**Light survey quadcopter with a stabilised camera**

**Who and why**
- Survey and inspection firms that fly their own aircraft every day, keep spares on the shelf and do their own repairs. They need long flights and little time on the ground.

**Flight**
- 710 mm class, motor to motor across the diagonal
- 4.4 kg ready to fly, with camera
- 2 kg of payload under the body, camera included, hung anywhere there
- 72 minutes in cruise without payload, full to empty, at 480 W
- Battery of 22.2 V nominal, for the chargers that operators own

**Camera and position**
- Supplied zoom camera: 32 mm square, 70 g
- Held steady about three axes; aims from 20° up to straight down, and all round without unwinding
- A fixed forward view for the pilot
- Two satellite antennas (27 mm across, SMA thread) at least 350 mm apart

**Field use**
- Outdoors, -20 to 45 °C, showers; the electronics stay dry from above with the battery out
- Battery changed by hand in a minute
- Packs without tools into a box of 700 x 600 x 500 mm inside. The aircraft lies on its body in foam, so landing gear must not stand out below.
- Motor, propeller blade, leg or whole arm changed with hand tools, no soldering

**Business**
- 100 aircraft a year
- Middle price: cost matters, but less than flying time and cheap repair
- The maker builds small batches from plate and machined fittings. It can pay for four mould tools at most. Two fitters assemble the aircraft, and must not need to level or align the motors.

The designer's answer:

## Energy first, then weight

72 minutes at 480 W take 576 Wh. Six cells in series give 22.2 V; at 27 Ah they hold 599 Wh. They weigh 6 x 315 g = 1.89 kg, so everything else is arranged round them.

I estimate 5.0 kg ready to fly, over the target. With 2 kg of payload in place of the 0.35 kg camera unit it is 6.7 kg, or 66 N: 16.4 N per rotor.

## Layout

| Choice | Taken | Alternative | Why it loses |
|---|---|---|---|
| Rotor pattern | rectangle, 452 x 548 | square of 502, arms from the centre | The arms' inner ends would lie 68 apart fore and aft. Distribution board (64 long) and flight controller (55) need more; the rectangle gives 164. |
| Propeller | 386 across, 66 between neighbours | 330 across | Ideal hover power goes with 1/diameter: 17% more |
| Arms | fixed | folding | Fixed arms with folded blades fit the box; four loaded hinges are saved |
| Battery | dropped in from above | slung below | It would take the payload's place |
| Landing gear | a leg under each arm | skids at the belly's edge | A skid 73 from the camera hides 6° of view; a leg some 300 away hides 1.5° |

## Rotors on plain tubes

The motors drive the propellers directly. A propeller gives 29 N at most, so four lift 116 N against 66 N, a ratio of 1.8.

Each arm is a 20 x 18 tube held by two clamps 62 apart. At the outer clamp's edge full thrust gives 29 x 200 = 5,800 N mm over a section modulus of 270 mm³: 21 MPa. A rough landing on one leg is worse, with 66 N up and 10 N sideways at the foot: (66 x 156 + 10 x 238) / 270 = 47 MPa. The outer clamp then takes (66 x 222 + 10 x 238) / 62 = 275 N. A nylon plug inside keeps the clamps from crushing the tube.

One dowel clocks the tube to its clamp; another clocks motor pod and leg bracket to the tube. So the motors stand upright without levelling.

The clamps are also the spacers between two 2 mm plates, 30 apart. That makes a stiff box with the electronics inside. The upper plate is closed, apart from the sealed plug window and cable grommets, and is their roof when the battery is out.

## A pack that lets go by itself

The pack must sit tight in flight and come out by hand. Four sprung bolts catch under the shell's roof. Ejector (63 N) and foam (45 N), less the pack's 22 N, press it up against them with 86 N. A rib 30 deep on each side of the opening carries this to the end walls.

Once the buttons are pinched, the ejector lifts the pack 12 mm. Its contacts part after 7 mm, where 52 N remain against 22 N of weight and 20 N of grip. The bolts then lie over the roof, and both hands are free to lift.

## The ball and its axes

The camera sits in an 80 mm ball, carried by a yoke, a pan arm and four rubber dampers. Pan runs through a slip ring. Pins stop roll and tilt before the leads wind up.

| Axis | Needs | Has |
|---|---|---|
| Rotor | 0.33 N m with full payload, 0.40 at the nearest rotor if it hangs at a rear corner (estimates) | 0.42 rated, 0.8 peak |
| Pan | about 0.1 kg, 40 mm behind the axis, at 20° lean: 0.013 N m | 0.03 rated, 0.06 peak |
| Roll | tilt motor, 31 g at 29.5 mm: 0.009 N m | the same |
| Tilt | camera, 70 g, even 5 mm off: 0.003 N m | the same |

Direct drive has no backlash to blur the picture. Each gimbal motor has two bearings; a 686 bearing carries the ball's far side.

## Legs and booms

A leg turns on a screw and is locked by a threaded sleeve, run up against one of two flats. Four turns free it. For a rough landing I take 10 N sideways at the foot: where the metal core ends, the 8 x 6 tube sees 10 x 165 / 34.4 = 48 MPa. With its foot free to slide, a leg of phenolic laminate would buckle at π² x 7,000 x 137 / (2 x 165)² = 87 N, close to the 66 N of a landing on one leg. Under both loads it would see about 48 / (1 - 66 / 87) = 199 MPa, more than the laminate bears. So the leg tubes are carbon fibre, which is dearer but at 50 GPa buckles only at 87 x 50 / 7 = 621 N, and sees 48 / (1 - 66 / 621) = 54 MPa.

Two booms rise at 30° and hold the antennas 436 apart, above the propellers. Their coaxial leads mate as the booms are pushed home.

## Pieces and processes

| Pieces | Material | Process, and what it asks |
|---|---|---|
| Frame, belly, isolator plates, controller tray | phenolic laminate, 2 mm | routed: flat, round inside corners |
| Arm and boom tubes | phenolic laminate | sawn from stock, drilled in jigs |
| Leg tubes | carbon fibre | sawn from stock |
| Clamps, pods, leg brackets, hubs, posts, pan arm, yoke | aluminium 6061-T6 | milled: few set-ups |
| Pan housing, lock sleeves | aluminium 6061-T6 | turned |
| Leg forks, leg cores, idler hub | aluminium 7075-T6 | turned or sawn; forks also milled |
| Pod caps, ejector, pilot camera bracket, keepers | aluminium 5052-H32 | laser-cut, some bent |
| Shell | ASA | moulded: straight pull, 0.75° draft, side holes drilled |
| Blades, two hands | PA6-GF30 | moulded: edges 0.8 thick, so that they fill |
| Battery case, lid, tray, latches, ball, covers | PA12 | nylon powder printing: no tool |
| Case cover | ABS V0 | routed |
| Seals, cell spacers | foam | laser-cut |
| Distribution board | FR4 | four copper layers; lacquered after soldering, sockets masked |

That is three mould tools. The laminate is easy to rout and does not screen the antennas; it bends more than metal would.

## Bought parts and wiring

Motors, speed controllers, cells, avionics, cameras, slip ring and antennas are bought. The battery plug floats 1 mm each way, so the tray guides the pack and the contacts take no side load. Supply and signal leads run inside the arms, with a plug at each end of the power path. Gimbal and radio link plug into a panel under the lower plate, reached from the side.

## Assembly and repair

1. Fit the lower plate with clamp halves and electronics.
2. Build the arms on the bench, lay them on their dowels and plug them in.
3. Close with clamp caps and upper plate; lower the shell; push in the booms.
4. Hang the belly plate with its gimbal, then add battery and propellers.

A motor comes off after four cap screws and four of its own. A blade needs two screws, a leg one. A whole arm costs more: booms, shell and upper plate come off first, 22 screws in all.

## Check against the brief

- **710 mm class:** met, 711 mm.
- **4.4 kg:** missed, about 5.0 kg. The cells alone are 1.9 kg. Saving 0.6 kg there would cost 0.6 / 1.89 = 32% of the energy, so the buyer must be asked: is 5.0 kg acceptable, or a shorter flight?
- **2 kg payload anywhere:** to be tested. At a rear corner the nearest motor needs 0.40 of its 0.42 N m by estimate, and in the middle 20 N bend the belly plate by 20 x 148³ / (48 x 7,000 x 97) = 2 mm. At the rear holes, 43 mm beyond the standoffs, it is 20 x 43² x 191 / (3 x 7,000 x 97) = 3.5 mm. A corner twists further, which has to be worked out; if the motor overheats there, a stronger one is needed.
- **72 minutes at 480 W:** the energy is there; the draw is to be tested. Hover takes about 27 x 22.2 = 599 W, so cruise must take a fifth less. Work that out for 5.0 kg first; if it falls short, the propellers must grow or the weight come down. At 480 W, with a fifth in reserve, plan on 60 minutes, and less in the cold.
- **22.2 V:** voltage met; the operators' chargers need an adapter lead from the pack's blade connector to their own plug, which isn't in the parts list yet and must be added.
- **Camera angles:** met, 45° up to 120° down under control, pan endless. Steadiness to be tested. The pilot's camera hangs some 28° above level ahead, so it shows in wide pictures taken at 20° up; the legs cross the picture near level. The pilot's camera should move up into the 42 mm bay over the belly plate, and the buyer must be asked about the legs.
- **Pilot's view:** fixed, but not shown to reach ahead in cruise. The camera points 18° down, so 38° down at 20° lean; it must be turned up in its bracket until the horizon stays in view.
- **Antennas:** met, 436 mm.
- **-20 to 45 °C and showers:** to be tested, also with the battery out, when only the foam round the plug seals its window. The lower plate is open to spray from below, and the gap above the gimbal is open all round. So the distribution board, which feeds every rotor, and the gimbal controller are lacquered like the speed controllers.
- **Battery change:** no tools; the minute is to be timed.
- **Box:** size met, about 540 x 600 x 410 mm with blades and legs folded. Nothing standing out below: missed. The folded feet lie 14 mm under the belly plate, the pilot's camera 39 mm and the ball 139 mm, so all three need hollows in the foam. The legs must fold up level with the belly plate, into notches at its corners; their new locking angle has to be worked out, with a stop in place of the plate's edge, and the radio link must make room for one foot.
- **Repairs:** met without soldering: spare motors and arms are supplied with their plugs fitted, and blades in balanced pairs.
- **Four moulds, no levelling:** met, with three tools, and dowels that set the motors upright.
- **Price, 100 a year:** not costed. Parts, tools and the two fitters' hours must be added up for a year's batch.

Weakest spot: at 7 GPa an arm bends 29 x 200³ / (3 x 7,000 x 2,700) = 4 mm at full thrust. Its resonance with the rotors must be measured before release. Drop tests must settle whether the thin legs stand a rough landing. The model below doesn't have the legs' higher fold or the pilot's camera's new place and angle yet; all must be in before release.

design.py (build123d, millimetres) builds the pieces and their assembly, and ends with product, the parts list, where each made piece names the folder of its shop programs. Its other words: bodies: what moves as one, the first standing still; joins: how the copies of a body hold; joints: a tree, each at 0 in the pose drawn; stops: copies that meet at the end of a range; followers: pushed along until they touch; springs: their two ends; cables: drawn only; order: each copy with the way it comes from, and how far; show: about six seconds of the product at work; carries: the load of its use; yearly: how many are made in a year; spec: the ratings, loads, sizes and flows of such a product; drives: what moves each axis; tools: tool points with their payload; balances: it walks, flies, swims or balances. Part 1 of 4:

FILE: design.py
"""Survey quadcopter, 710 class: folding propellers and legs, two RTK antennas, drop-in battery, three-axis ball gimbal."""
import math

from build123d import *


# ---- Arms. In an arm's frame x runs outward along the tube, from the centre line of the body.
ARM_Z, ARM_ROOT_Y, ARM_LENGTH = 238, 48, 320
ARM_ANGLES = (-45, 135, -135, 45)  # front right, rear left, front left, rear right
ARM_D, ARM_BORE, ARM_START = 20, 18, 48
PLUG_LENGTH, PLUG_BORE = 74, 14
ARM_PIN_D, ARM_PIN_L, ARM_PIN_HOLE = 3, 8, 3.05  # one dowel clocks the tube to its saddle, one clocks pod and leg to the tube
CLAMP_AT, CLAMP_T, CLAMP_W, CLAMP_H, CLAMP_SPAN, CLAMP_GAP = (54, 116), 8, 31.4, 15, 25.6, 1

# ---- Frame
PLATE_T, PLATE_W, PLATE_L, LOBE_END, LOBE_RELIEF = 2, 140, 243, 121, 57.5
LOWER_Z, DECK_Z, UPPER_Z = ARM_Z - CLAMP_H - PLATE_T, ARM_Z - CLAMP_H, ARM_Z + CLAMP_H
ROOF_Z = UPPER_Z + PLATE_T
RAIL_L, RAIL_W, RAIL_Y, RAIL_SCREW_X = 104, 8, 118.2, 30
STANDOFF_L, STANDOFF_X, STANDOFF_Y = 42, 64, 74
BELLY_W, BELLY_L, BELLY_CUT = 146, 242, 21
BELLY_TOP = LOWER_Z - STANDOFF_L
BELLY_Z = BELLY_TOP - PLATE_T

# ---- Shell
WALL, SHELL_Z, LEDGE_Z, BEVEL_Z, SHELL_TOP, ROOF_T = 2, 220, 259, 349, 356, 2.5
DRAFT = 0.75  # on the upright walls
SKIRT_W, SKIRT_L, BODY_W, BODY_L, TOP_L, BODY_CUT = 151, 250, 146, 244, 230, 20
BAY_Y = (TOP_L - BODY_L) / 2  # the rear wall leans in, so top, battery and booms lie ahead of the middle
SOCKET_W, SOCKET_L, SOCKET_END, SOCKET_TOP, SOCKET_SLOT, SOCKET_BLEND = 37.5, 60, 124.5, 259.5, 23, 1
NOTCH_X, NOTCH_W, NOTCH_Y = 46.5, 9, 124.4  # shallow, and clear of the sockets' walls
SHELL_SCREW_Z = DECK_Z + RAIL_W / 2
OPENING_PLAY, LEAD_IN, RAMP = 0.8, 2, 25  # the roof guides the battery; its rim and the bolts lean 25 degrees from upright
GUSSET_H, GUSSET_T, GUSSET_ASIDE = 12, (1.3, 1), 10.5  # one each side of every bolt, which lifts the roof with up to 34 N
INNER_BLEND, ROOT_BLEND = WALL / 2, WALL / 4  # inside corners of body and sockets; roots of ribs, gussets and pads
ROOF_RIB_H, ROOF_RIB_T, ROOF_RIB_X = 30, (1.6, 1), 47.5  # one along each side of the opening carries the bolts' lift to the front and rear walls
REST_RIB, REST_RIB_AT = (1.5, 20), 103
GATE_W, GATE_T = 10, 1.4  # a gate under the skirt's rim in the middle of each side, where nothing bears or seals
BLANK_D, BLANK_Z = 20, 237  # knock-out for a forward sensor

# ---- Motor pod and motor
POD_D, POD_H, POD_WALL, POD_ROOF, POD_CHAMFER, POD_CAP_T = 48, 20, 1.75, 2.5, 1.5, 1.5
POD_NECK, POD_SPIGOT_D, POD_SPIGOT_L, POD_BORE = 26, 17.8, 26, 14
POD_SCREW_R, POD_BOSS_D, POD_THREAD = 20, 6, 6
LENS_W, LENS_H = 16, 12
LEAD_Y, LEAD_PITCH, PHASE_PLUG, PHASE_SHROUD, PHASE_PLUG_Z = 15, 3.5, (11.5, 5.3), 0.6, (-13.1, -7, -2)  # AMASS MR30: tip, shoulder and back of the plug
PLUG_COLLAR_H, PLUG_COLLAR_WALL, PLUG_FLANGE, PLUG_RECESS, PLUG_COLLAR_FLOAT = 6.5, 1.4, 1, 1.4, 0.3
MOTOR_D, MOTOR_H, MOTOR_PCD, PROP_SCREW_X, MOTOR_SHAFT = 43, 21, 25, 6, 4
MOTOR_BEARING_Z, MOTOR_CLIP_Z, STATOR_D, STATOR_Z, STATOR_H, SLOTS, POLES = (2.2, 12), 1.6, 38, 5.8, 10, 18, 24
MOTOR_FOOT, AIR_GAP, TOOTH_W, COIL_R, COIL_BUILD = 4, 0.2, 2, 12, 1.1
MAGNET_T, MAGNET_GAP, CAGE_L = 1, 0.8, 2  # N42SH magnets in a steel can, which is the motor's outside and carries their flux
PAD_T, PAD_GAP, ESC_SCREW_Y, ESC_TOP = 1, 0.8, 13.5, 3.9  # the speed controller's posts set the squeeze of its pad

# ---- Propeller
PIVOT_R, HUB_T, HUB_END_R, HUB_MID_R, HUB_PLATE_T, HUB_SEAT = 19, 5, 6, 11, 2, 1
ROOT_T, ROOT_W, ROOT_L, ROOT_WASHER_D, WASHER_T, BUSH_D, BUSH_BORE = 3.7, 12, 19, 10, 0.5, 5, 3.2
EDGE_T = 0.8  # blunt blade edges, so that the mould fills
DISC_GAP, DISC_SHEET = 0.5, 0.4  # a disc spring, 0.7 high when free, clamps the root with 190 N: 0.9 N m against rocking
BUSH_L = ROOT_T + 2 * WASHER_T + DISC_GAP
# from the pivot: station, leading edge y and z, trailing edge y and z, crown
BLADE_ROWS = ((7, 5, 0, -5, -0.6, 1.0), (14, 6, 0, -11, -3.4, 2.0), (22, 7, 0, -19, -7.8, 2.5), (32, 7.5, 0.2, -24, -10.5, 2.5),
              (46, 7.5, 0.4, -24, -10.2, 2.3), (66, 7.5, 0.7, -22, -8, 2), (91, 7, 1, -19, -5.3, 1.7),
              (122, 6, 1.4, -15, -2.6, 1.3), (154, 5, 1.6, -10.5, -0.9, 0.9))
TIP_ROWS = (BLADE_ROWS[-1], (160, 2, 0.2, -11, -1.8, 0.8), (167, -3.5, -3.2, -12.5, -4.5, 0.5), (174, -10.5, -7.5, -14.5, -8, 0.3))
AIRFOIL = ((0, 0), (0.1, 0.6), (0.3, 1), (0.65, 0.68), (1, 0))  # share of the chord, share of the crown
BLADE_FOLD = (-107, 140.6)  # back to the hub, forward to the hub screw
PROP_ANGLES = (-6, -5, 2, 0)
BLADE_ANGLES = ((-1, 6), (-1, 3), (-2, -2), (-6, 3))

# ---- Leg
LEG_AT, LEG_DROP, LEG_D, LEG_BORE, FOOT_D, FOOT_H, FOOT_SOLE = 276, 23, 8, 6, 9.5, 12, 2
COLLAR_D, COLLAR_X, EAR_X, EAR_Y, EAR_H, EAR_END, COLLAR_FILLET = 24, (-14, 17.5), (-2, 6), 14.5, 5.5, 18, 3.2
BLOCK_W, BLOCK_X, TONGUE_T, TONGUE_R, LEG_FOLD, SET_SCREW_Z = 16, (-10.5, 9.5), 5, 9, 77.3, -13.2
FORK_D, FORK_R, FORK_SHOULDER, FORK_SLOT, FORK_FLOOR, FORK_SEAT = 16, 6, 8.5, BUSH_L, 12, 7.2
FORK_THREAD, FORK_PITCH, FORK_RELIEF, FORK_THREAD_END, FORK_NECK, FORK_END = 12, 1, 2, 21.5, 10.5, 25.5
LEG_SOCKET_D, LEG_SOCKET_L, LEG_CORE_D, LEG_CORE_L = 8.1, 12, 5.9, 36  # the tube is bonded in the fork, over a core that keeps it round
SLEEVE_D, SLEEVE_L, SLEEVE_CONE, SLEEVE_TIP_D, SLEEVE_THREAD, SLEEVE_DRILLED, SLEEVE_HOLE = 15, 21, 3, 10.5, 14.5, 18.5, 8.3
RING_CORD = 1.8  # an O-ring on the tube drags in the sleeve, so that it can't shake loose

# ---- Antenna booms. In a boom's frame x runs along the tube, from its inner end.
BOOM_D, BOOM_BORE, BOOM_L, BOOM_RISE, BOOM_X, BOOM_Z = 10, 8, 176, 30, 52, 273
BOOM_PINS, POST_W, POST_HEAD, POST_DEPTH, POST_FOOT_X, POST_SCREW_Y, POST_THREAD, POST_ACCESS = (10, 168), 16, 15, 16, 62, 4.5, 7, 5.2
ELBOW_W, ELBOW_MOUTH, ANTENNA_X, ANTENNA_Z, ANTENNA_D, ANTENNA_H = 13, 158, 218, 388, 27, 58
SMA_D, SMA_PITCH = 6.35, 0.706  # SMA: 1/4-36 UNS
SEAT_DISC_T, SEAT_DISC_HOLE, SEAT_SCREW_Y, SEAT_SINK, JACK_FLATS, JACK_HEX_H = 2, 6.5, 6.5, 4.2, 8, 4
POST_BACK, FERRULE_L, FERRULE_LEAD_Y = 4, 22, 2.7
POST_SEAL, POST_DRAIN, POST_DRAIN_AT, BOOM_ROOT_HOLE = (12.5, 1.5), 2, (0, -4.8), 3.2  # an O-ring 10 x 1.5, squeezed by 17%, keeps rain out of the bore
BOOM_LEAD_L, BOOM_LEAD_ANGLE, BOOM_LEAD_R = 2, 15, 0.2  # lead-in for that O-ring to ISO 3601-2, with both edges rounded
BOOM_TIP_D = BOOM_D - 2 * BOOM_LEAD_L * math.tan(math.radians(BOOM_LEAD_ANGLE))
COAX_AT, COAX_BARREL, COAX_PLUG_L, COAX_TAIL, COAX_BED = (57, 16), (5, 3.5), 4, (-2.5, 8.5), 4.1  # MMCX on the boom's axis
COAX_MATED = COAX_BARREL[1] - POST_BACK  # the boom goes in until the plug's shoulder meets the jack; the play of its screw's hole takes up the scatter

# ---- Battery. Its frame stands in the middle of the case's underside.
TRAY_FLOOR, TRAY_H, TRAY_WALL, TRAY_LUG, BUMPER_H, BUMPER_Y = 2, 12, 2, (46.5, 58), 1.1, 75
SEAT_T, SEAT_GAP, SEAT_Y = 3, 2, 55  # soft foam, 10 kPa at this squeeze: seat, plug seal and lid gasket give 45 N
TRAY_PLAY, GUIDE_H, GUIDE_Y, FUNNEL_H, FUNNEL = 0.4, 24, 58, 6, (2, 4)  # centre the case before its socket meets the plug
BATTERY_Z = ROOF_Z + TRAY_FLOOR + SEAT_GAP
CELL_T, CELL_L, CELL_H, CELLS, TAB_Z, TAB_H, TAB_T, TAB_LAP = 11.3, 180, 78, 6, (34, 58), 14, 0.6, 7
SPACER_T, LINER_T, END_PAD_H = 1, 3, 28  # 11 of foam across the stack: at half squeeze the cells have swollen by 8%
CASE_L, CASE_WALL, PLAY, CASE_COVER_T, CARRIER_T = 202, 1.6, 0.3, 1, 2
SEALANT_GAP = 0.5  # all round the case cover, for its elastic sealant
LID_GAP = 0.8  # the pack can be pushed this far past home, so that its bolts snap in under the roof
STACK_W = CELLS * CELL_T + (CELLS - 1) * SPACER_T
CASE_W, CASE_H = STACK_W + 2 * (LINER_T + CASE_WALL), SHELL_TOP + LID_GAP - BATTERY_Z
CELLS_X = [(k - (CELLS - 1) / 2) * (CELL_T + SPACER_T) for k in range(CELLS)]
CELL_Y = CASE_L / 2 - CASE_WALL - SPACER_T - CELL_L / 2
CASE_COVER_Z, BULKHEAD_Y = CASE_WALL + CELL_H + SPACER_T, CELL_Y - CELL_L / 2 - SPACER_T - CARRIER_T
GUARD_W, GUARD_H, GUARD_T, GUARD_Y, GUARD_Z, BUS_T = 76, 54, 1.6, BULKHEAD_Y - 1, 26, 1  # protection board
GAUGE, GAUGE_Z = (40, 12, 0.6), 77.5  # button and four lamps on the pack's front wall
POWER_POLE_X, POWER_SOCKET, POWER_NOSE, POWER_FLANGE, POWER_WIPE, POWER_EAR_Z = 7, (28, 12, 18), (24, 8), (38, 12, 4), 7, 7  # blind-mate blade connector
POWER_Y, PLUG_SEAL, SEAL_RIM = BULKHEAD_Y - POWER_SOCKET[1] / 2, (36, 20, 4), (34, 18, 1.5)  # a rim under the case squeezes the foam seal by a third
PLUG_FLOAT, HOLDER_SCREW_X, PLUG_Z = 1, 17, UPPER_Z - PLAY  # the plug floats further than the pack can shift, and takes no side load
PLUG_WINDOW = [size + 2 * PLUG_FLOAT + 1 for size in POWER_NOSE]
LID_W, LID_T, LID_NOSE, LID_SCREW = 97, 3.7, 4.7, (22, 5)
GASKET_T, GASKET_W, GASKET_GROOVE, GASKET_OUT = 4, 4, 2, 2  # squeezed by 30% on the shell's roof
LATCH_Y, LATCH_W, BUTTON_X, BUTTON_RISE, SLOT_END, LATCH_TRAVEL = 46, 22, (17.5, 32.5), 3, 35.5, 5
LATCH_H, LATCH_TAIL, BOLT_OUT, BOLT_W, GRIP_DEPTH, GRIP_CAP = 9, 10, 3.5, 16, 3, 2
SPRING_D, SPRING_WIRE, SPRING_X, SPRING_FREE = 4, 0.4, (1.5, 21), 27
LATCH_TOP = -(ROOF_T + LID_GAP + 0.05)  # under the lid's underside: the bolts bear on the roof, and the sliders on their keepers
LATCH_FLOOR = LATCH_TOP - LATCH_H - 0.05
KEEPER_T, KEEPER_SCREW = 1, (30, 15)
# The ejector lies where the pack's weight (22 N) and the connector's grip (20 N) balance. Its springs give 63 N at home and 52 N where the contacts part
EJECT_AT, EJECT_W, EJECT_T, EJECT_STROKE, EJECT_SPARE, EJECT_POST, EJECT_WASHER = (53, -40), 16, 2, 12, 1, 8, (12, 3.2, 1)
EJECT_SPRING_D, EJECT_WIRE, EJECT_FITTED, EJECT_FREE = 11.5, 1.1, 24, 63
EJECT_LEG_X, EJECT_RISE, EJECT_TOP = CASE_W / 2 + 1.4, EJECT_FITTED - SEAT_GAP, TRAY_FLOOR + EJECT_FITTED + EJECT_T + EJECT_STROKE

# ---- Avionics
BOARD_W, BOARD_L, BOARD_R, BOARD_T, BOARD_Y, BOARD_LIFT, BOARD_SCREW = 80, 64, 3, 1.6, -40, 5, (35, 27)
BOARD_TOP = DECK_Z + BOARD_LIFT + BOARD_T
INLET_AT, OUTLET_Y, OUTLET_PADS, OUTLET_PEGS, OUTLET_AXIS, ARM_PLUG_L = (7, -26), 15, (32, 2.5), (37, 5.5), 2.5, 11  # XT30 at the side edges
SOCKETS_X, SOCKET_Y = (-14, 0, 16), 27.5  # JST GH with 4 poles (radio link), 5 (gimbal) and 6 (flight controller): no plug fits another's socket
FC_SIZE, FC_Y, FC_SCREW, BOBBIN_AT, BOBBIN_H, BOBBIN_THREAD = (40, 55, 17), 37, (15, 20), (25.5, 24), 8, 3.6
FC_ROWS, FC_PORT, ESC_PORT_X, SUPPLY_PORT_X, LEFT_PORTS_Y = (6, 12.5), (7.5, 4.5, 4), 12, 13, (-12, -3, 10)  # JST GH in its side walls; at the left: gimbal, radio link, USB
RTK_SIZE, RTK_AT, RTK_SCREW = (30, 52, 13), (52, 32), (10, 20)
COMPASS_SIZE, COMPASS_AT, COMPASS_SCREW = (24, 18, 8), (0, 98), (8, 0)
LINK_SIZE, LINK_AT, LINK_SCREW, STUB_Y, STUB_L = (80, 56, 18), (-14, 76), (34, 18), 14, 58
LEAD_AT, LEAD_D, LEAD_BORE, COAX_HOLE, COAX_BORE = (2, 2), 17, 13, 12, 1.4  # the belly's grommet passes the gimbal's plug; those in the upper plate close on their leads
PANEL_SIZE, PANEL_AT, PANEL_SCREW, PANEL_NECK = (16, 44, 7), (-58, 23), (0, 18), (26, 6)  # under the lower plate, at the open edge of the belly's bay
PANEL_PORTS, GH_T, GH_DEPTH, GH_L = ((-8, 11.4), (8, 8.9)), 4.2, 4.5, 10.5  # place and width of JST GH with 8 poles (gimbal) and 6 (radio link)
SERVICE_SIZE, SERVICE_AT, SERVICE_SCREW, SERVICE_NECK, SERVICE_DROP, USB_C = (16, 22, 10), (-61, 58), (0, 8), 6, 6, (8.4, 2.6, 6.5)  # USB-C receptacle

# ---- Pilot's camera
FPV_AT, FPV_W, FPV_DROP, FPV_DOWN, BRACKET_T, BRACKET_W, BRACKET_SCREW_X = (16.5, -113), 25, 25, 18, 1, 12, 6

# ---- Gimbal. Its frame lies in the centre of the ball.
GIMBAL_Y, GIMBAL_Z, BALL_R, BALL_WALL, SEAM_X, BALL_FLAT, TILT_UP = BAY_Y, 78, 40, 2, 22, 36, 42
BALL_SCREW_R, BALL_SCREW_ANGLE, WINDOW_D, WINDOW_Y = 28.5, 62, 24, 36
ZOOM_W, ZOOM_SCREW, ZOOM_BACK = 32, (12, 10), 24
VENT_Y, OUTLET_TURN = 10, 120  # air comes in under the fan and leaves by like slots at the back of the crown
FAN, FAN_Z, SINK_H = (20, 6), -27.5, 4.5  # 0.3 l/s over sink and camera: 3 W run 16 K over the outside air
CARD_Y, DOOR_D, DOOR_Y = 30, 18, 36.5  # microSD, behind a rubber door in the back of the ball
GM_D, GM_H, GM_BASE_PCD, GM_ROTOR_PCD, GM_BORE, GM_BEARING_Z, GM_LEAD_R, LEAD_HOLE = 28, 14, 18, 12, 3.4, (1, 8), 4.5, 12
GM_STATOR_D, GM_STATOR_Z, GM_STATOR_H, GM_SLOTS, GM_POLES, GM_AIR_GAP = 22.6, 5.2, 4.4, 12, 14, 0.3
GM_MAGNET_Z, GM_CAN_Z, GM_LIP_T = (5, 10), (3.5, 11), 1  # magnets and steel can, as in the rotor motors
YOKE_IN, YOKE_T, YOKE_H, YOKE_BACK, YOKE_R, YOKE_DISC, YOKE_POCKET = 36.5, 5, 16, 48, 33.5, 30, 23.5
GROOVE_W, GROOVE_DEPTH, COVER_T, DISC_BLEND = 4, 2.5, 1.5, 4
PAN_ARM_T, PAN_ARM_W, PAN_ARM_TOP, PAN_ARM_R, PAN_DISC, ROLL_DISC = 6, 14, 53.5, 16, 32, 28
PAN_ARM_BACK = YOKE_BACK + GM_H + PAN_ARM_T
HOUSING_D, HOUSING_BORE, HOUSING_ROOF = 34, 31, 1.5
IDLER_FLANGE_D, IDLER_FLANGE_T, IDLER_STEP_D, IDLER_STEP, IDLER_D, IDLER_L, IDLER_BORE = 23, 3, 8, 1, 5.99, 9.5, 4
IDLER_SEAT, IDLER_SEAT_D = YOKE_IN - IDLER_FLANGE_T - IDLER_STEP - 5, 13.2  # bearing 686; its glue gap takes up what the dowels leave
ISOLATOR_Z = PAN_ARM_TOP + GM_H + HOUSING_ROOF
DAMPER_AT, DAMPER_H, DAMPER_NECK, HANGER_AT, HANGER_L, CONTROLLER_PITCH = 27, 14, 7, (34, 14), 12, 30.5
HANGER_Z = ISOLATOR_Z + 2 * PLATE_T + DAMPER_H
DAMPER_LIP, DAMPER_BORE, DROP_SLACK = (10, 2), 4, 2  # a pin through each damper catches the gimbal after this much
CONTROLLER_LIFT, SLIP_D, SLIP_Z, SLIP_FLANGE, SLIP_ROTOR_Z, PAN_LEAD_X = 13, 8.5, (-2, 10), (23, 2), -8, -5.2
ROLL_RANGE, TILT_RANGE = 70, (-50, 125)  # from stop to stop; the controller keeps 5 degrees short of each
ROLL_PIN_D, ROLL_PIN_L, TILT_PIN_D, TILT_PIN_L, TILT_GROOVE = 3, 28, 2, 6, (2.6, 2.5)
ROLL_PIN_Z = (YOKE_H + ROLL_PIN_D) / 2 / math.cos(math.radians(ROLL_RANGE))
BALL_PINS, BALL_PIN_D, BALL_PIN_L, BALL_PIN_OUT, ROTOR_PILOT = ((4, 27.5), (4, -27.5)), 2, 8, 3, (28.1, 2.5)  # keep motor and idler on one axis

CLEAR = {2: 2.3, 2.2: 2.5, 2.5: 2.8, 2.9: 3.2, 3: 3.3}  # holes for screws
PILOT = {2.2: 1.8, 2.9: 2.3}  # holes for thread-forming screws
PITCH = {2: 0.4, 2.5: 0.45, 3: 0.5, SMA_D: SMA_PITCH}
UP, DOWN, RIGHT, LEFT, REAR, FRONT = (0, 0, 1), (0, 0, -1), (1, 0, 0), (-1, 0, 0), (0, 1, 0), (0, -1, 0)
SIDES = (1, -1)
CUT = Mode.SUBTRACT
STANDING = (Align.CENTER, Align.CENTER, Align.MIN)


# ---------------------------------------------------------------- Patterns and features
def four(x, y, centre=(0, 0)):
    """The corners of a rectangle, or its two ends if it has no length."""
    return list(dict.fromkeys((centre[0] + i * x, centre[1] + j * y) for j in SIDES for i in SIDES))


def ring(diameter, count=4, start=45):
    turns = [math.radians(start + k * 360 / count) for k in range(count)]
    return [(diameter / 2 * math.cos(t), diameter / 2 * math.sin(t)) for t in turns]


def facing(at, way):
    """A place whose z axis points that way."""
    return Plane(origin=at, z_dir=way).location


def spot(place, x=0, y=0, z=0):
    return tuple((place * Pos(x, y, z)).position)


def heading(place, way):
    return tuple(Vector(spot(place, *way)) - Vector(spot(place)))


def rod(d, at, way, length, mode=Mode.ADD):
    with Locations(facing(at, way)):
        Cylinder(d / 2, length, align=STANDING, mode=mode)


def holes(d, points, z, depth):
    """Upright holes from z; a negative depth goes down."""
    with Locations(*[(x, y, min(z, z + depth)) for x, y in points]):
        Cylinder(d / 2, abs(depth), align=STANDING, mode=CUT)


def tapped(d, at, way, depth):
    """A blind thread, with two pitches of core hole under it."""
    rod(d, at, way, depth, CUT)
    rod(d - PITCH[d], at, way, depth + 2 * PITCH[d], CUT)


def block(xs, ys, zs, mode=Mode.ADD):
    with Locations((sum(xs) / 2, sum(ys) / 2, sum(zs) / 2)):
        Box(abs(xs[1] - xs[0]), abs(ys[1] - ys[0]), abs(zs[1] - zs[0]), mode=mode)


def both(size):
    return (-size / 2, size / 2)


def outline(points, plane=Plane.XY):
    with BuildSketch(plane) as sketch:
        with BuildLine():
            Polyline(*points, close=True)
        make_face()
    return sketch.sketch


def turned(points, mode=Mode.ADD):
    """Revolves a profile of (radius, z) about z."""
    revolve(outline(points, Plane.XZ), Axis.Z, mode=mode)


def octagon(width, front, rear, cut, inset=0):
    x, front, rear, cut = width / 2 - inset, front + inset, rear - inset, cut - inset * (2 - math.sqrt(2))
    return [(x - cut, front), (x, front + cut), (x, rear - cut), (x - cut, rear), (cut - x, rear), (-x, rear - cut), (-x, front + cut), (cut - x, front)]


def tube(d, bore, length):
    with BuildPart() as part:
        Cylinder(d / 2, length, align=STANDING)
        Cylinder(bore / 2, length, align=STANDING, mode=CUT)
    return part.part


def lozenge(reach, end_r, middle_r):
    """Two round ends and a round middle, joined by tangents."""
    sin = (middle_r - end_r) / reach
    cos = math.sqrt(1 - sin * sin)
    with BuildSketch() as sketch:
        with BuildLine():
            for s in SIDES:
                ThreePointArc((-middle_r * sin, s * middle_r * cos), (0, s * middle_r), (middle_r * sin, s * middle_r * cos))
                ThreePointArc((s * (reach + end_r * sin), end_r * cos), (s * (reach + end_r), 0), (s * (reach + end_r * sin), -end_r * cos))
                for t in SIDES:
                    Line((s * middle_r * sin, t * middle_r * cos), (s * (reach + end_r * sin), t * end_r * cos))
        make_face()
    return sketch.sketch


def keyhole(disc, width, length, plane):
    """A disc with a bar that runs along the plane's x."""
    with BuildSketch(plane) as sketch:
        Circle(disc / 2)
        Rectangle(length, width, align=(Align.MIN, Align.CENTER))
        fillet([v for v in sketch.vertices() if 0 < v.X < length / 2 and abs(abs(v.Y) - width / 2) < 0.01], DISC_BLEND)
    return sketch.sketch


# ---------------------------------------------------------------- Places
ARMS = [Pos(0, math.copysign(ARM_ROOT_Y, angle), ARM_Z) * Rot(0, 0, angle) for angle in ARM_ANGLES]
CLAMPS = [arm * Pos(at, 0, 0) for arm in ARMS for at in CLAMP_AT]
CLAMP_HOLES = [spot(clamp, 0, y)[:2] for clamp in CLAMPS for y in both(CLAMP_SPAN)]
PODS = [arm * Pos(ARM_LENGTH, 0, 0) for arm in ARMS]
MOTORS = [pod * Pos(0, 0, POD_H / 2) for pod in PODS]
ROTORS = [motor * Rot(0, 0, angle) for motor, angle in zip(MOTORS, PROP_ANGLES)]
HUBS = [rotor * Pos(0, 0, MOTOR_H) for rotor in ROTORS]
PIVOTS = [hub * Rot(0, 0, turn) * Pos(PIVOT_R, 0, HUB_T) for hub in HUBS for turn in (0, 180)]
BLADES = [pivot * Pos(0, 0, WASHER_T + ROOT_T / 2) * Rot(0, 0, angle) for pivot, angle in zip(PIVOTS, sum(BLADE_ANGLES, ()))]
BRACKETS = [arm * Pos(LEG_AT, 0, 0) for arm in ARMS]
LEGS = [bracket * Pos(0, 0, -LEG_DROP) * Rot(0, 0, turn) for bracket, turn in zip(BRACKETS, (180, 180, 0, 0))]
LEG_TOP = FORK_END - LEG_SOCKET_L
LEG_L = ARM_Z - LEG_DROP - LEG_TOP - FOOT_SOLE
BOOM_SIDES = [Pos(0, BAY_Y, 0) * Rot(0, 0, turn) for turn in (0, 180)]
BOOM = Pos(BOOM_X, 0, BOOM_Z) * Rot(0, -BOOM_RISE, 0)
BOOMS = [side * BOOM for side in BOOM_SIDES]
POST = Pos(POST_FOOT_X, 0, ROOF_Z)
COAX_JACKS = [boom * Pos(-POST_BACK, 0, 0) * Rot(turn, 0, 0) for boom, turn in zip(BOOMS, (0, 180))]
COAX_HOLES = four(COAX_AT[0], 0, (0, COAX_AT[1]))
ANTENNA = Pos(ANTENNA_X, 0, ANTENNA_Z)
BATTERY = Pos(0, BAY_Y, BATTERY_Z)
LID = BATTERY * Pos(0, 0, CASE_H)
LATCHES = [LID * Pos(0, y, 0) * Rot(0, 0, turn) for y in both(2 * LATCH_Y) for turn in (0, 180)]
GIMBAL = Pos(0, GIMBAL_Y, GIMBAL_Z)
BALL = GIMBAL * Rot(-TILT_UP, 0, 0)
GIMBAL_MOTORS = [GIMBAL * Pos(0, 0, PAN_ARM_TOP + GM_H) * Rot(180, 0, 0), GIMBAL * Pos(0, YOKE_BACK + GM_H, 0) * Rot(90, 0, 0), GIMBAL * Pos(YOKE_IN, 0, 0) * Rot(0, -90, 0)]
GIMBAL_ROTORS = [*GIMBAL_MOTORS[:2], BALL * Pos(YOKE_IN, 0, 0) * Rot(0, -90, 0)]
IDLER = GIMBAL * Pos(-YOKE_IN, 0, 0) * Rot(0, 90, 0)
FPV = Pos(*FPV_AT, BELLY_Z - FPV_DROP) * Rot(FPV_DOWN, 0, 0)
BALL_SCREWS = four(BALL_SCREW_R * math.cos(math.radians(BALL_SCREW_ANGLE)), BALL_SCREW_R * math.sin(math.radians(BALL_SCREW_ANGLE)))
POST_HOLES = four(POST_FOOT_X, POST_SCREW_Y, (0, BAY_Y))
HOLDER_HOLES = four(HOLDER_SCREW_X, 0, (0, BAY_Y + POWER_Y))
ARM_SIDES = [tuple(math.copysign(1, v) for v in spot(arm, ARM_LENGTH)[:2]) for arm in ARMS]
OUTLETS = [Pos(i * BOARD_W / 2, BOARD_Y + j * OUTLET_Y, BOARD_TOP) * Rot(0, 0, 90 - 90 * i) for i, j in ARM_SIDES]
FC = Pos(0, FC_Y, DECK_Z + BOBBIN_H + PLATE_T)
ISOLATOR = GIMBAL * Pos(0, 0, ISOLATOR_Z + PLATE_T)
MODULE_HOLES = four(*RTK_SCREW, RTK_AT) + four(*COMPASS_SCREW, COMPASS_AT)
PORT_HOLES = four(*PANEL_SCREW, PANEL_AT) + four(*SERVICE_SCREW, SERVICE_AT)
PANEL, SERVICE = (Pos(*at, LOWER_Z) * Rot(180, 0, 0) for at in (PANEL_AT, SERVICE_AT))
PANEL_PLUGS = [PANEL * Pos(0, -y, PANEL_SIZE[2] - GH_DEPTH) for y, _ in PANEL_PORTS]
TRAY = Pos(0, BAY_Y, ROOF_Z)
EJECT_POSTS = [TRAY * Pos(x, EJECT_AT[1], 0) for x in both(2 * EJECT_AT[0])]


# ---------------------------------------------------------------- Frame
def frame_outline():
    """Both frame plates: a rectangle with a lobe under each arm, relieved for the shell's screw tabs."""
    side, front = spot(ARMS[3], LOBE_END, -CLAMP_W / 2), spot(ARMS[3], LOBE_END, CLAMP_W / 2)
    quarter = [(PLATE_W / 2, side[1] - side[0] + PLATE_W / 2), side[:2], front[:2], (LOBE_RELIEF, front[1] - front[0] + LOBE_RELIEF), (LOBE_RELIEF, PLATE_L / 2)]
    half = quarter + [(-x, y) for x, y in reversed(quarter)]
    with BuildSketch() as sketch:
        add(outline(half + [(-x, -y) for x, y in half]))
        fillet(sketch.vertices(), 1.6)
    return sketch.sketch


def make_lower_plate():
    with BuildPart() as part:
        with BuildSketch():
            add(frame_outline())
            with Locations(PANEL_AT):
                SlotOverall(PANEL_NECK[0] + 0.4, PANEL_NECK[1] + 0.4, rotation=90, mode=CUT)
            with Locations(SERVICE_AT):
                Circle(SERVICE_NECK / 2 + 0.2, mode=CUT)
            with Locations((0, FC_Y + 6)):
                RectangleRounded(36, 44, 6, mode=CUT)
            with Locations((0, BOARD_Y)):
                RectangleRounded(50, 40, 6, mode=CUT)  # air for the distribution board
            with Locations(*four(55, 0, (0, BOARD_Y))):
                RectangleRounded(16, 44, 6, mode=CUT)
        extrude(amount=PLATE_T)
        holes(CLEAR[3], CLAMP_HOLES + four(RAIL_SCREW_X, RAIL_Y - 0.5) + four(STANDOFF_X, STANDOFF_Y) + HOLDER_HOLES, 0, PLATE_T)
        holes(CLEAR[3], four(*BOARD_SCREW, (0, BOARD_Y)) + four(*BOBBIN_AT, (0, FC_Y)), 0, PLATE_T)
        holes(CLEAR[2.5], MODULE_HOLES + PORT_HOLES, 0, PLATE_T)
    return part.part


def make_upper_plate():
    """Closed over the electronics: it is their roof when the battery is out."""
    with BuildPart() as part:
        with BuildSketch():
            add(frame_outline())
            with Locations((0, BAY_Y + POWER_Y)):
                RectangleRounded(*PLUG_WINDOW, 1.6, mode=CUT)
        extrude(amount=PLATE_T)
        holes(CLEAR[3], CLAMP_HOLES + POST_HOLES + four(*TRAY_LUG, (0, BAY_Y)), 0, PLATE_T)
        holes(COAX_HOLE, COAX_HOLES, 0, PLATE_T)
    return part.part


def make_belly_plate():
    with BuildPart() as part:
        with BuildSketch() as sketch:
            add(outline(octagon(BELLY_W, *both(BELLY_L), BELLY_CUT)))
            fillet(sketch.vertices(), 3)
            with Locations(*four(24, 0)):
                SlotOverall(16, 4, rotation=90, mode=CUT)  # for straps
            with Locations(*four(0, 29)):
                SlotOverall(24, 4, mode=CUT)
        extrude(amount=PLATE_T)
        holes(18, four(54, 16) + four(14, 0, (0, -100)), 0, PLATE_T)
        holes(LEAD_D, [LEAD_AT], 0, PLATE_T)
        holes(CLEAR[3], four(STANDOFF_X, STANDOFF_Y) + four(*HANGER_AT, (0, GIMBAL_Y)), 0, PLATE_T)
        holes(CLEAR[2.5], four(*LINK_SCREW, LINK_AT) + four(BRACKET_SCREW_X, 0, FPV_AT), 0, PLATE_T)
        holes(CLEAR[2.5], four(69, 58) + four(69, 96) + four(49, 117), 0, PLATE_T)  # for other payloads
        holes(CLEAR[2.5], [(side * x, y) for side in SIDES for x, y in ((20, -34), (28, -44), (20, -70), (28, -80), (52, -79), (35, -97))], 0, PLATE_T)
    return part.part


def clamp_half(hole):
    with BuildPart() as part:
        with BuildSketch(Plane.YZ) as sketch:
            with Locations((0, CLAMP_GAP / 2)):
                Rectangle(CLAMP_W, CLAMP_H - CLAMP_GAP / 2, align=(Align.CENTER, Align.MIN))
            Circle(ARM_D / 2, mode=CUT)
            chamfer(sketch.vertices().filter_by(lambda v: abs(v.X) < ARM_D / 2), 0.4)
        extrude(amount=CLAMP_T / 2, both=True)
        holes(hole, four(0, CLAMP_SPAN / 2), 0, CLAMP_H)
    return part.part


def make_clamp_saddle():
    with BuildPart() as part:
        add(clamp_half(3))
        holes(ARM_PIN_D, [(0, 0)], 0, CLAMP_H)
    return part.part


def make_clamp_cap():
    return clamp_half(CLEAR[3])


def make_end_rail():
    with BuildPart() as part:
        Box(RAIL_L, RAIL_W, RAIL_W, align=STANDING)
        holes(3, four(RAIL_SCREW_X, 0, (0, -0.5)), 0, RAIL_W)
        for x in both(2 * NOTCH_X):
            rod(3, (x, -RAIL_W / 2, RAIL_W / 2), REAR, RAIL_W, CUT)
    return part.part


def shell_hull(inset, top):
    """Skirt, ledge, leaning upper body and top bevel, as ruled facets."""
    drop, lean = inset * 0.4, math.tan(math.radians(DRAFT))
    skirt, base, crown = (SKIRT_W, *both(SKIRT_L), BODY_CUT + 1), (BODY_W, *both(BODY_L), BODY_CUT), (BODY_W, -BODY_L / 2, TOP_L - BODY_L / 2, BODY_CUT)
    rows = [(SHELL_Z, skirt, -(LEDGE_Z - SHELL_Z) * lean), (LEDGE_Z - drop, skirt, 0), (LEDGE_Z + 2 - drop, base, -(BEVEL_Z - LEDGE_Z - 2) * lean),
            (BEVEL_Z - drop, crown, 0), (top, crown, top - BEVEL_Z + drop)]
    return [outline(octagon(*plan, inset + step), Plane.XY.offset(z - SHELL_Z)).face() for z, plan, step in rows]


def shell_sockets(inset, top, taper=DRAFT, blend=0):
    with BuildPart() as part:
        for arm in ARMS:
            with BuildSketch(Plane(Pos(0, 0, -ARM_Z) * arm)):
                with Locations((SOCKET_END - inset, 0)):
                    Rectangle(SOCKET_L, SOCKET_W - 2 * inset, align=(Align.MAX, Align.CENTER))
            extrude(amount=top - SHELL_Z, taper=taper)
        if blend:
            fillet(part.edges().filter_by(lambda edge: edge.center().Z > 1), blend)
    return part.part


def hanging_rib(width, length, height):
    """It hangs from z = 0, with a blend all round its root."""
    with BuildPart() as part:
        Box(width + 4 * ROOT_BLEND, length + 4 * ROOT_BLEND, ROOT_BLEND, align=STANDING)
        block(both(width), both(length), (-height, 0))
        fillet(part.faces().filter_by(Axis.Z).sort_by(Axis.Z)[1].inner_wires()[0].edges(), ROOT_BLEND)
    return part.part


def shell_room():
    """The shell's hollow, with a pad behind each screw, ribs and gussets under the roof and an arch for each arm."""
    with BuildPart() as part:
        loft(shell_hull(WALL, SHELL_TOP - ROOF_T), ruled=True)
        fillet(part.edges().filter_by(lambda edge: edge.center().Z > LEDGE_Z + WALL - SHELL_Z), INNER_BLEND)
        skin, roof = part.part.shell(), SHELL_TOP - ROOF_T - SHELL_Z
        for x in both(2 * ROOF_RIB_X):
            for z, width in zip((roof, roof - ROOF_RIB_H), ROOF_RIB_T):
                with BuildSketch(Plane.XY.offset(z)):
                    with Locations((x, 0)):
                        Rectangle(width, SKIRT_L)
            loft(ruled=True, mode=CUT)
        with BuildSketch():
            with Locations(*four(NOTCH_X, NOTCH_Y - WALL + 10)):
                Rectangle(NOTCH_W + 3, 20)
        extrude(amount=LEDGE_Z + 2 - SHELL_Z, taper=-DRAFT, mode=CUT)
        for side, y in [(side, y + aside) for side, y in four(1, LATCH_Y, (0, BAY_Y)) for aside in both(2 * GUSSET_ASIDE)]:
            for z, start, width in zip((roof, roof - GUSSET_H), (CASE_W / 2 + 3, BODY_W / 2 - 2 * WALL), GUSSET_T):
                with BuildSketch(Plane.XY.offset(z)):
                    with Locations((side * (start + BODY_W / 2) / 2, y)):
                        Rectangle(BODY_W / 2 - start, width)
            loft(ruled=True, mode=CUT)
        gussets = [edge for edge in part.edges() if abs(edge.center().Y - BAY_Y) < LATCH_Y + 2 * GUSSET_ASIDE and abs(edge.tangent_at().Y) < 0.5]
        pads = [edge for edge in part.edges() if abs(edge.center().X) < NOTCH_X and edge.tangent_at().cross(Vector(UP)).length < 0.1]
        ribs = [edge for edge in part.edges() if abs(abs(edge.center().X) - ROOF_RIB_X) < ROOF_RIB_T[0] and edge.center().Z > roof - ROOF_RIB_H + 1 and abs(edge.tangent_at().X) < 0.5]
        fillet([edge for edge in gussets + pads + ribs if skin.distance_to(edge.center()) < 0.01], ROOT_BLEND)
        add(shell_sockets(WALL, SOCKET_TOP - WALL, blend=INNER_BLEND))
        for arm in ARMS:
            with BuildSketch(Plane(Pos(0, 0, -SHELL_Z) * arm * Plane.YZ.offset(SOCKET_END - 2 * WALL).location)):
                with BuildLine():
                    r, foot = SOCKET_SLOT / 2, SHELL_Z - ARM_Z
                    Polyline((r, 0), (r + 1, foot), (-r - 1, foot), (-r, 0))
                    ThreePointArc((-r, 0), (0, r), (r, 0))
                make_face()
            extrude(amount=4 * WALL, dir=heading(arm, RIGHT))
    return part.part


def shell_moulding():
    roof, rest_rib = SHELL_TOP - ROOF_T - SHELL_Z, hanging_rib(*REST_RIB, SOCKET_TOP - WALL - ROOF_Z)
    with BuildPart() as part:
        loft(shell_hull(0, SHELL_TOP), ruled=True)
        add(shell_sockets(0, SOCKET_TOP, blend=SOCKET_BLEND))
        add(shell_room(), mode=CUT)
        with Locations(*[arm * Pos(REST_RIB_AT, 0, SOCKET_TOP - WALL - ARM_Z - SHELL_Z) for arm in ARMS]):
            add(rest_rib)  # rests on the upper plate
        add(shell_notches(), mode=CUT)
        # battery opening with a lead-in
        for z, flare in ((0, 0), (ROOF_T - LEAD_IN, 0), (ROOF_T, LEAD_IN * math.tan(math.radians(RAMP)))):
            with BuildSketch(Plane.XY.offset(roof + z)):
                with Locations((0, BAY_Y)):
                    RectangleRounded(CASE_W + 2 * (OPENING_PLAY + flare), CASE_L + 2 * (OPENING_PLAY + flare), 3 + flare)
        loft(ruled=True, mode=CUT)
        with Locations(Pos(0, -SKIRT_L / 2, LEDGE_Z - SHELL_Z) * Rot(-DRAFT, 0, 0)):
            rod(BLANK_D, (0, 0.2, BLANK_Z - LEDGE_Z), FRONT, 1, CUT)
    return part.part


def shell_notches():
    """Seats of the four screws, open at the rim."""
    with BuildPart() as part:
        for x, j in four(NOTCH_X, 1):
            for z, width, depth in ((0, NOTCH_W + 1, 3.5), (SHELL_SCREW_Z + 4 - SHELL_Z, NOTCH_W - 0.5, 2.5)):
                with BuildSketch(Plane.XY.offset(z)):
                    with Locations((x, j * (NOTCH_Y + depth / 2))):
                        Rectangle(width, depth)
            loft(ruled=True)
    return part.part


def make_shell():
    with BuildPart() as part:
        add(shell_moulding())
        for x, j in four(NOTCH_X, 1):
            rod(CLEAR[3] + PLAY, (x, j * NOTCH_Y, SHELL_SCREW_Z - SHELL_Z), (0, -j, 0), 2 * WALL, CUT)
        with Locations(*[Pos(0, 0, -SHELL_Z) * boom for boom in BOOMS]):
            rod(BOOM_D + 1, (POST_DEPTH, 0, 0), RIGHT, 16, CUT)
    return part.part


# ---------------------------------------------------------------- Arms and pods
ARM_TUBE_L = ARM_LENGTH - POD_NECK - ARM_START
ARM_PINS = (CLAMP_AT[0] - ARM_START, LEG_AT - ARM_START)


def make_arm_tube():
    with BuildPart() as part:
        add(tube(ARM_D, ARM_BORE, ARM_TUBE_L))
        for z in ARM_PINS:
            rod(ARM_PIN_HOLE, (0, 0, z), RIGHT, ARM_D / 2, CUT)
    return part.part


def make_tube_plug():
    """Keeps the clamps from crushing the tube, and the tube's edge from the wires."""
    with BuildPart() as part:
        r, bore = ARM_BORE / 2 - 0.15, PLUG_BORE / 2
        turned([(bore + 1, -1.5), (ARM_D / 2, -1.5), (ARM_D / 2, 0), (r, 0), (r, PLUG_LENGTH - 1), (r - 0.5, PLUG_LENGTH), (bore, PLUG_LENGTH), (bore, -0.5)])
        rod(ARM_PIN_D + PLAY, (0, 0, ARM_PINS[0]), RIGHT, ARM_D / 2, CUT)
    return part.part


def pod_plan():
    with BuildSketch() as sketch:
        Circle(POD_D / 2)
        Rectangle(POD_NECK + POD_SPIGOT_L, ARM_D, align=(Align.MAX, Align.CENTER))
        fillet([v for v in sketch.vertices() if -POD_NECK < v.X < 0], 4.5)
    return sketch.sketch


def make_motor_pod():
    with BuildPart() as part:
        r, top = POD_D / 2, POD_H / 2
        extrude(pod_plan(), top, both=True)
        chamfer(part.faces().sort_by(Axis.Z)[-1].edges().sort_by(Axis.X)[1:], POD_CHAMFER)
        block((-POD_NECK - POD_SPIGOT_L, -POD_NECK), both(POD_D), both(POD_D), CUT)
        rod(POD_SPIGOT_D, (-POD_NECK, 0, 0), LEFT, POD_SPIGOT_L)  # bonded into the arm tube
        chamfer(part.faces().sort_by(Axis.X)[0].edges(), 0.5)
        with BuildSketch(Plane.XY.offset(-top)) as room:
            Circle(r - POD_WALL)
            with Locations(*ring(2 * POD_SCREW_R)):
                Circle(POD_BOSS_D / 2, mode=CUT)
            fillet([v for v in room.vertices() if abs(math.hypot(v.X, v.Y) - r + POD_WALL) < 0.01 and abs(v.Y) > 1], 3.2)
        extrude(amount=POD_H - POD_ROOF, mode=CUT)
        block((r - 6, r), both(LENS_W), (-top, LENS_H - top), CUT)
        rod(POD_BORE, (-POD_NECK - POD_SPIGOT_L, 0, 0), RIGHT, POD_SPIGOT_L + 7, CUT)
        holes(CLEAR[3], ring(MOTOR_PCD), top, -POD_ROOF)  # motor seat: 4 x M3 on 25
        holes(ARM_PIN_HOLE, [(LEG_AT - ARM_LENGTH, 0)], 0, -top)
        extrude(phase_plug(PLUG_COLLAR_WALL + PLUG_COLLAR_FLOAT, top), POD_ROOF, dir=DOWN, mode=CUT)
        extrude(phase_plug(PLUG_COLLAR_WALL + PLUG_COLLAR_FLOAT + PLUG_FLANGE, top), PLUG_RECESS, dir=DOWN, mode=CUT)  # seat of the plug collar's flange
        for x, y in ring(2 * POD_SCREW_R):
            tapped(2.5, (x, y, -top), UP, POD_THREAD)
    return part.part


def make_pod_cap():
    with BuildPart() as part:
        Cylinder(POD_D / 2, POD_CAP_T, align=STANDING)
        holes(CLEAR[2.5], ring(2 * POD_SCREW_R), 0, POD_CAP_T)
        holes(CLEAR[2.5], ring(38, start=0), 0, POD_CAP_T)  # drains
        holes(CLEAR[2], four(0, ESC_SCREW_Y), 0, POD_CAP_T)
    return part.part


def make_lamp_lens():
    with BuildPart() as part:
        inner = POD_D / 2 - POD_WALL
        for outside, width in ((POD_D / 2, LENS_W - 0.4), (inner - 0.05, LENS_W + 3)):
            with BuildSketch():
                Circle(outside)
                Circle(inner - 1.2, mode=CUT)
                Rectangle(POD_D, width, align=(Align.MIN, Align.CENTER), mode=Mode.INTERSECT)
            extrude(amount=LENS_H - PLAY)
    return part.part


def make_thermal_pad():
    with BuildPart() as part:
        Box(22, 22, PAD_T, align=STANDING)
    return part.part


def phase_plug(grow, z):
    """The outline of the MR30 motor plug."""
    with BuildSketch(Plane.XY.offset(z)) as sketch:
        with Locations((0, LEAD_Y)):
            SlotOverall(PHASE_PLUG[0] + 2 * grow, PHASE_PLUG[1] + 2 * grow)
    return sketch.sketch


def make_speed_controller():
    with BuildPart() as part:
        under, mouth = ESC_TOP - 1.6, POD_H + PHASE_PLUG_Z[1]
        block(both(22), both(22), (PAD_GAP, under))  # heat spreader on the transistors
        rod(33, (0, 0, under), UP, 1.6)
        for x, y in four(0, ESC_SCREW_Y):
            rod(4, (x, y, 0), UP, under)
        extrude(phase_plug(1, under), 1.6, dir=UP)
        holes(2, four(0, ESC_SCREW_Y), 0, ESC_TOP)
        block((-14, -10), both(10), (ESC_TOP, 10))  # supply terminals and signal socket
        for y in (-8, 0.5):
            rod(8, (-6, y, ESC_TOP + 3.9), RIGHT, 13)  # capacitors
        block((11, 15), both(8), (ESC_TOP, 9))  # lamp
        extrude(phase_plug(0, ESC_TOP), mouth - ESC_TOP, dir=UP)  # the MR30's shroud
        extrude(phase_plug(0.05 - PHASE_SHROUD, mouth), PHASE_PLUG_Z[1] - PHASE_PLUG_Z[0] + PLAY, dir=DOWN, mode=CUT)
    return part.part


def make_motor_plug():
    with BuildPart() as part:
        tip, shoulder, back = PHASE_PLUG_Z
        extrude(phase_plug(0, shoulder), back - shoulder, dir=UP)
        extrude(phase_plug(-PHASE_SHROUD, shoulder), shoulder - tip, dir=DOWN)
        chamfer(part.faces().sort_by(Axis.Z)[0].edges(), 0.6)
    return part.part

def make_plug_collar():
    """The plug is potted in it. Its flange floats between the pod's roof and the motor's base, which take the pull and the push of the speed controller's socket."""
    with BuildPart() as part:
        extrude(phase_plug(PLUG_COLLAR_WALL, -PLUG_RECESS), PLUG_COLLAR_H - PLUG_RECESS, dir=DOWN)
        extrude(phase_plug(PLUG_COLLAR_WALL + PLUG_FLANGE, -PLUG_RECESS), PLUG_FLANGE, dir=UP)
        chamfer(part.faces().sort_by(Axis.Z)[0].edges(), 0.4)
        extrude(phase_plug(0.15, PHASE_PLUG_Z[2]), PLUG_COLLAR_H, dir=DOWN, mode=CUT)
        extrude(phase_plug(-PHASE_SHROUD, 0), PLUG_COLLAR_H, dir=DOWN, mode=CUT)
    return part.part


# ---------------------------------------------------------------- Rotor motor, a bought unit
def make_motor_base():
    with BuildPart() as part:
        r, tube_top = MOTOR_D / 2, MOTOR_BEARING_Z[1] + 4
        turned([(4.5, 0), (r - 1, 0), (r, 1), (r, STATOR_Z - 0.5), (r - 1.5, STATOR_Z - 0.5), (r - 1.5, 2), (15, 2), (15, MOTOR_FOOT), (6.5, MOTOR_FOOT), (6.5, tube_top), (4.5, tube_top),
                (4.5, MOTOR_BEARING_Z[1]), (3.8, MOTOR_BEARING_Z[1]), (3.8, MOTOR_BEARING_Z[0] + 4), (4.5, MOTOR_BEARING_Z[0] + 4)])
        with PolarLocations(0, 4, 20):
            block((15.5, r + 1), both(20), (2, 4.3), CUT)  # cooling windows
        holes(3, ring(MOTOR_PCD), 0, MOTOR_FOOT)
        extrude(phase_plug(-PHASE_SHROUD, 0), MOTOR_FOOT, dir=UP, mode=CUT)  # the phase leads' way to the winding
    return part.part


def stator(bore, d, z, height, slots, tooth):
    with BuildPart() as part:
        with BuildSketch(Plane.XY.offset(z)):
            Circle(d / 2)
            Circle(d / 2 - 0.8, mode=CUT)
            with PolarLocations(d / 2, slots, 180 / slots):
                Rectangle(3, 1.2, mode=CUT)
            with PolarLocations(0, slots):
                Rectangle(d / 2 - 0.4, tooth, align=(Align.MIN, Align.CENTER))
            Circle(bore / 2 + 1.5)
            Circle(bore / 2, mode=CUT)
        extrude(amount=height)
    return part.part


def winding(inner, outer, z, height, slots, tooth, build):
    """A coil round each tooth, linked at the inner end."""
    with BuildPart() as part:
        for k in range(slots):
            with BuildSketch(Plane.YZ.rotated((0, 0, k * 360 / slots)).offset(inner)):
                with Locations((0, z + height / 2)):
                    RectangleRounded(tooth + 2 * build, height + 2.4 * build, build)
                    Rectangle(tooth, height, mode=CUT)
            extrude(amount=outer - inner)
        turned([(inner - 0.6, z + height + 0.1), (inner + 0.6, z + height + 0.1), (inner + 0.6, z + height + 0.8 * build), (inner - 0.6, z + height + 0.8 * build)])
    return part.part


def magnet_ring(bore, d, z, height, poles):
    """The magnets and the steel can that they are bonded into."""
    with BuildPart() as part:
        rod(d, (0, 0, z), UP, height)
        rod(bore, (0, 0, z), UP, height, CUT)
        with PolarLocations(bore / 2, poles):
            block((-1, MAGNET_T), both(MAGNET_GAP), (z, z + height), CUT)
    return part.part


def make_motor_stator():
    return stator(13, STATOR_D, STATOR_Z, STATOR_H, SLOTS, TOOTH_W)


def make_motor_winding():
    return winding(COIL_R, STATOR_D / 2 - 1.1, STATOR_Z, STATOR_H, SLOTS, TOOTH_W, COIL_BUILD)


def make_motor_magnets():
    return magnet_ring(STATOR_D + 2 * AIR_GAP, MOTOR_D, STATOR_Z, STATOR_H, POLES)


def make_motor_bell():
    with BuildPart() as part:
        r, race, stack = MOTOR_D / 2, MOTOR_BEARING_Z[1] + 4, STATOR_Z + STATOR_H
        turned([(MOTOR_SHAFT / 2, race), (2.7, race), (2.7, 17), (9, 17), (9.5, 17.5), (r - 2, 17.5), (r - 2, stack), (r, stack),
                (r, 17.5), (r - 1, 18.5), (9, MOTOR_H - 1), (9, MOTOR_H), (MOTOR_SHAFT / 2, MOTOR_H)])
        with BuildSketch(Plane.XY.offset(17)):
            Circle(r - 2)
            Circle(9.5, mode=CUT)
            with PolarLocations(0, 4, 20):
                Rectangle(r, 2.5, align=(Align.MIN, Align.CENTER), mode=CUT)
        extrude(amount=5, mode=CUT)
        with PolarLocations(r, POLES, 180 / POLES):
            block((-2.3, 1), both(2.6), (stack, stack + 1.4), CUT)  # notches of the magnet cage
        with PolarLocations(0, POLES):
            block((r - 2, STATOR_D / 2 + AIR_GAP + MAGNET_T), both(MAGNET_GAP), (stack - CAGE_L, stack))  # its fingers centre the can and take the magnets' torque
        holes(3, four(PROP_SCREW_X, 0), MOTOR_H, -4)  # propeller seat: 2 x M3, 12 apart
    return part.part


def make_motor_shaft():
    with BuildPart() as part:
        r, top = MOTOR_SHAFT / 2, MOTOR_H + 3
        turned([(0, 0.5), (r, 0.5), (r, MOTOR_CLIP_Z - 0.05), (1.6, MOTOR_CLIP_Z - 0.05), (1.6, MOTOR_BEARING_Z[0]), (r, MOTOR_BEARING_Z[0]), (r, top - 0.4), (r - 0.4, top), (0, top)])
    return part.part


def make_circlip():
    with BuildPart() as part:
        add(tube(7, 3.2, 0.6))
        block((0, 4), both(2.7), (0, 0.6), CUT)
    return part.part


# ---------------------------------------------------------------- Propeller
def make_propeller_hub():
    with BuildPart() as part:
        extrude(lozenge(PIVOT_R, HUB_END_R, HUB_MID_R - 1), HUB_T)
        holes(MOTOR_SHAFT + 0.02, [(0, 0)], 0, HUB_T)
        holes(CLEAR[3], four(PROP_SCREW_X, 0), 0, HUB_T)
        holes(6, four(PROP_SCREW_X, 0), HUB_T, -HUB_SEAT)
        holes(3, four(PIVOT_R, 0), 0, HUB_T)
    return part.part


def make_hub_plate():
    with BuildPart() as part:
        with BuildSketch():
            add(lozenge(PIVOT_R, HUB_END_R, HUB_MID_R))
            with Locations(*four(0, 7)):
                SlotOverall(12, 2.5, mode=CUT)
        extrude(amount=HUB_PLATE_T)
        holes(6, four(PROP_SCREW_X, 0), 0, HUB_PLATE_T)
        holes(CLEAR[3], four(PIVOT_R, 0), 0, HUB_PLATE_T)
    return part.part


def make_pivot_bush():
    return tube(BUSH_D - 0.05, BUSH_BORE, BUSH_L)


def make_spring_washer():
    """Its rim bears on the blade's washer, its bore on the hub plate."""
    with BuildPart() as part:
        bore, rim, cone = BUSH_D / 2 + 0.1, ROOT_WASHER_D / 2, DISC_GAP - DISC_SHEET
        turned([(bore, cone), (rim, 0), (rim, DISC_SHEET), (bore, DISC_GAP)])
    return part.part


def on_chord(row, share, lift=0):
    x, lead_y, lead_z, trail_y, trail_z, _ = row
    return Vector(x, lead_y + (trail_y - lead_y) * share, lead_z + (trail_z - lead_z) * share + lift)


def airfoil(row):
    """A flat-bottomed section that leads toward +y."""
    back = [on_chord(row, share, EDGE_T / 2 + row[-1] * rise) for share, rise in AIRFOIL]
    corners = [back[-1], on_chord(row, 1, -EDGE_T / 2), on_chord(row, 0, -EDGE_T / 2), back[0]]
    crown = Edge.make_spline(back, parameters=[share for share, _ in AIRFOIL])
    return Wire([crown, *(Edge.make_line(a, b) for a, b in zip(corners, corners[1:]))])


def even(rows, count):
    """Rows at even steps along a smooth curve through the given ones."""
    slopes = [[(v - u) / (b[0] - a[0]) for u, v in zip(a, b)] for a, b in zip((rows[0], *rows[:-1]), (*rows[1:], rows[-1]))]
    stations = []
    for i in range(count):
        x = rows[0][0] + (rows[-1][0] - rows[0][0]) * i / (count - 1)
        k = max(n for n in range(len(rows) - 1) if rows[n][0] <= x)
        h = rows[k + 1][0] - rows[k][0]
        t = (x - rows[k][0]) / h
        stations.append([(1 + 2 * t) * (1 - t) ** 2 * a + t * (1 - t) ** 2 * h * p + t * t * (3 - 2 * t) * b + t * t * (t - 1) * h * q
                         for a, b, p, q in zip(rows[k], rows[k + 1], slopes[k], slopes[k + 1])])
    return stations


BLADE_LOFTS = (even(BLADE_ROWS, 21), even(TIP_ROWS, 4))


# The blades are weighed and paired, and each propeller is balanced on its hub to 1 g mm.
def make_blade_ccw():
    with BuildPart() as part:
        for rows in BLADE_LOFTS:
            add(Solid.make_loft([airfoil(row) for row in rows]))
        with BuildSketch():
            Circle(ROOT_W / 2)
            Rectangle(ROOT_L, ROOT_W - 1, align=(Align.MIN, Align.CENTER))
        extrude(amount=ROOT_T / 2, both=True)
        holes(BUSH_D + 0.1, [(0, 0)], -ROOT_T / 2, ROOT_T)
    return part.part


def make_blade_cw():
    with BuildPart() as part:
        add(mirror(make_blade_ccw(), Plane.XZ, mode=Mode.PRIVATE))
    return part.part


# ---------------------------------------------------------------- Legs
def collar_section(ears=False, post=False):
    """Half of the leg collar, seen along the arm; it hangs below the tube."""
    with BuildSketch(Plane.YZ) as sketch:
        Circle(COLLAR_D / 2)
        if ears:
            Rectangle(2 * EAR_END, 2 * EAR_H)
        if post:
            Rectangle(BLOCK_W, LEG_DROP + TONGUE_R, align=(Align.CENTER, Align.MAX))
        Rectangle(4 * EAR_END, EAR_END, align=(Align.CENTER, Align.MIN), mode=CUT)
        Rectangle(4 * EAR_END, CLAMP_GAP, mode=CUT)
        roots = [v for v in sketch.vertices() if abs(math.hypot(v.X, v.Y) - COLLAR_D / 2) < 0.01 and v.Y < -1 and abs(v.X) > 1]
        if roots:
            fillet(roots, COLLAR_FILLET)
        Circle(ARM_D / 2, mode=CUT)
    return sketch.sketch


def collar_part(span, **what):
    extrude(collar_section(**what).moved(Pos(span[0], 0, 0)), span[1] - span[0], dir=RIGHT)
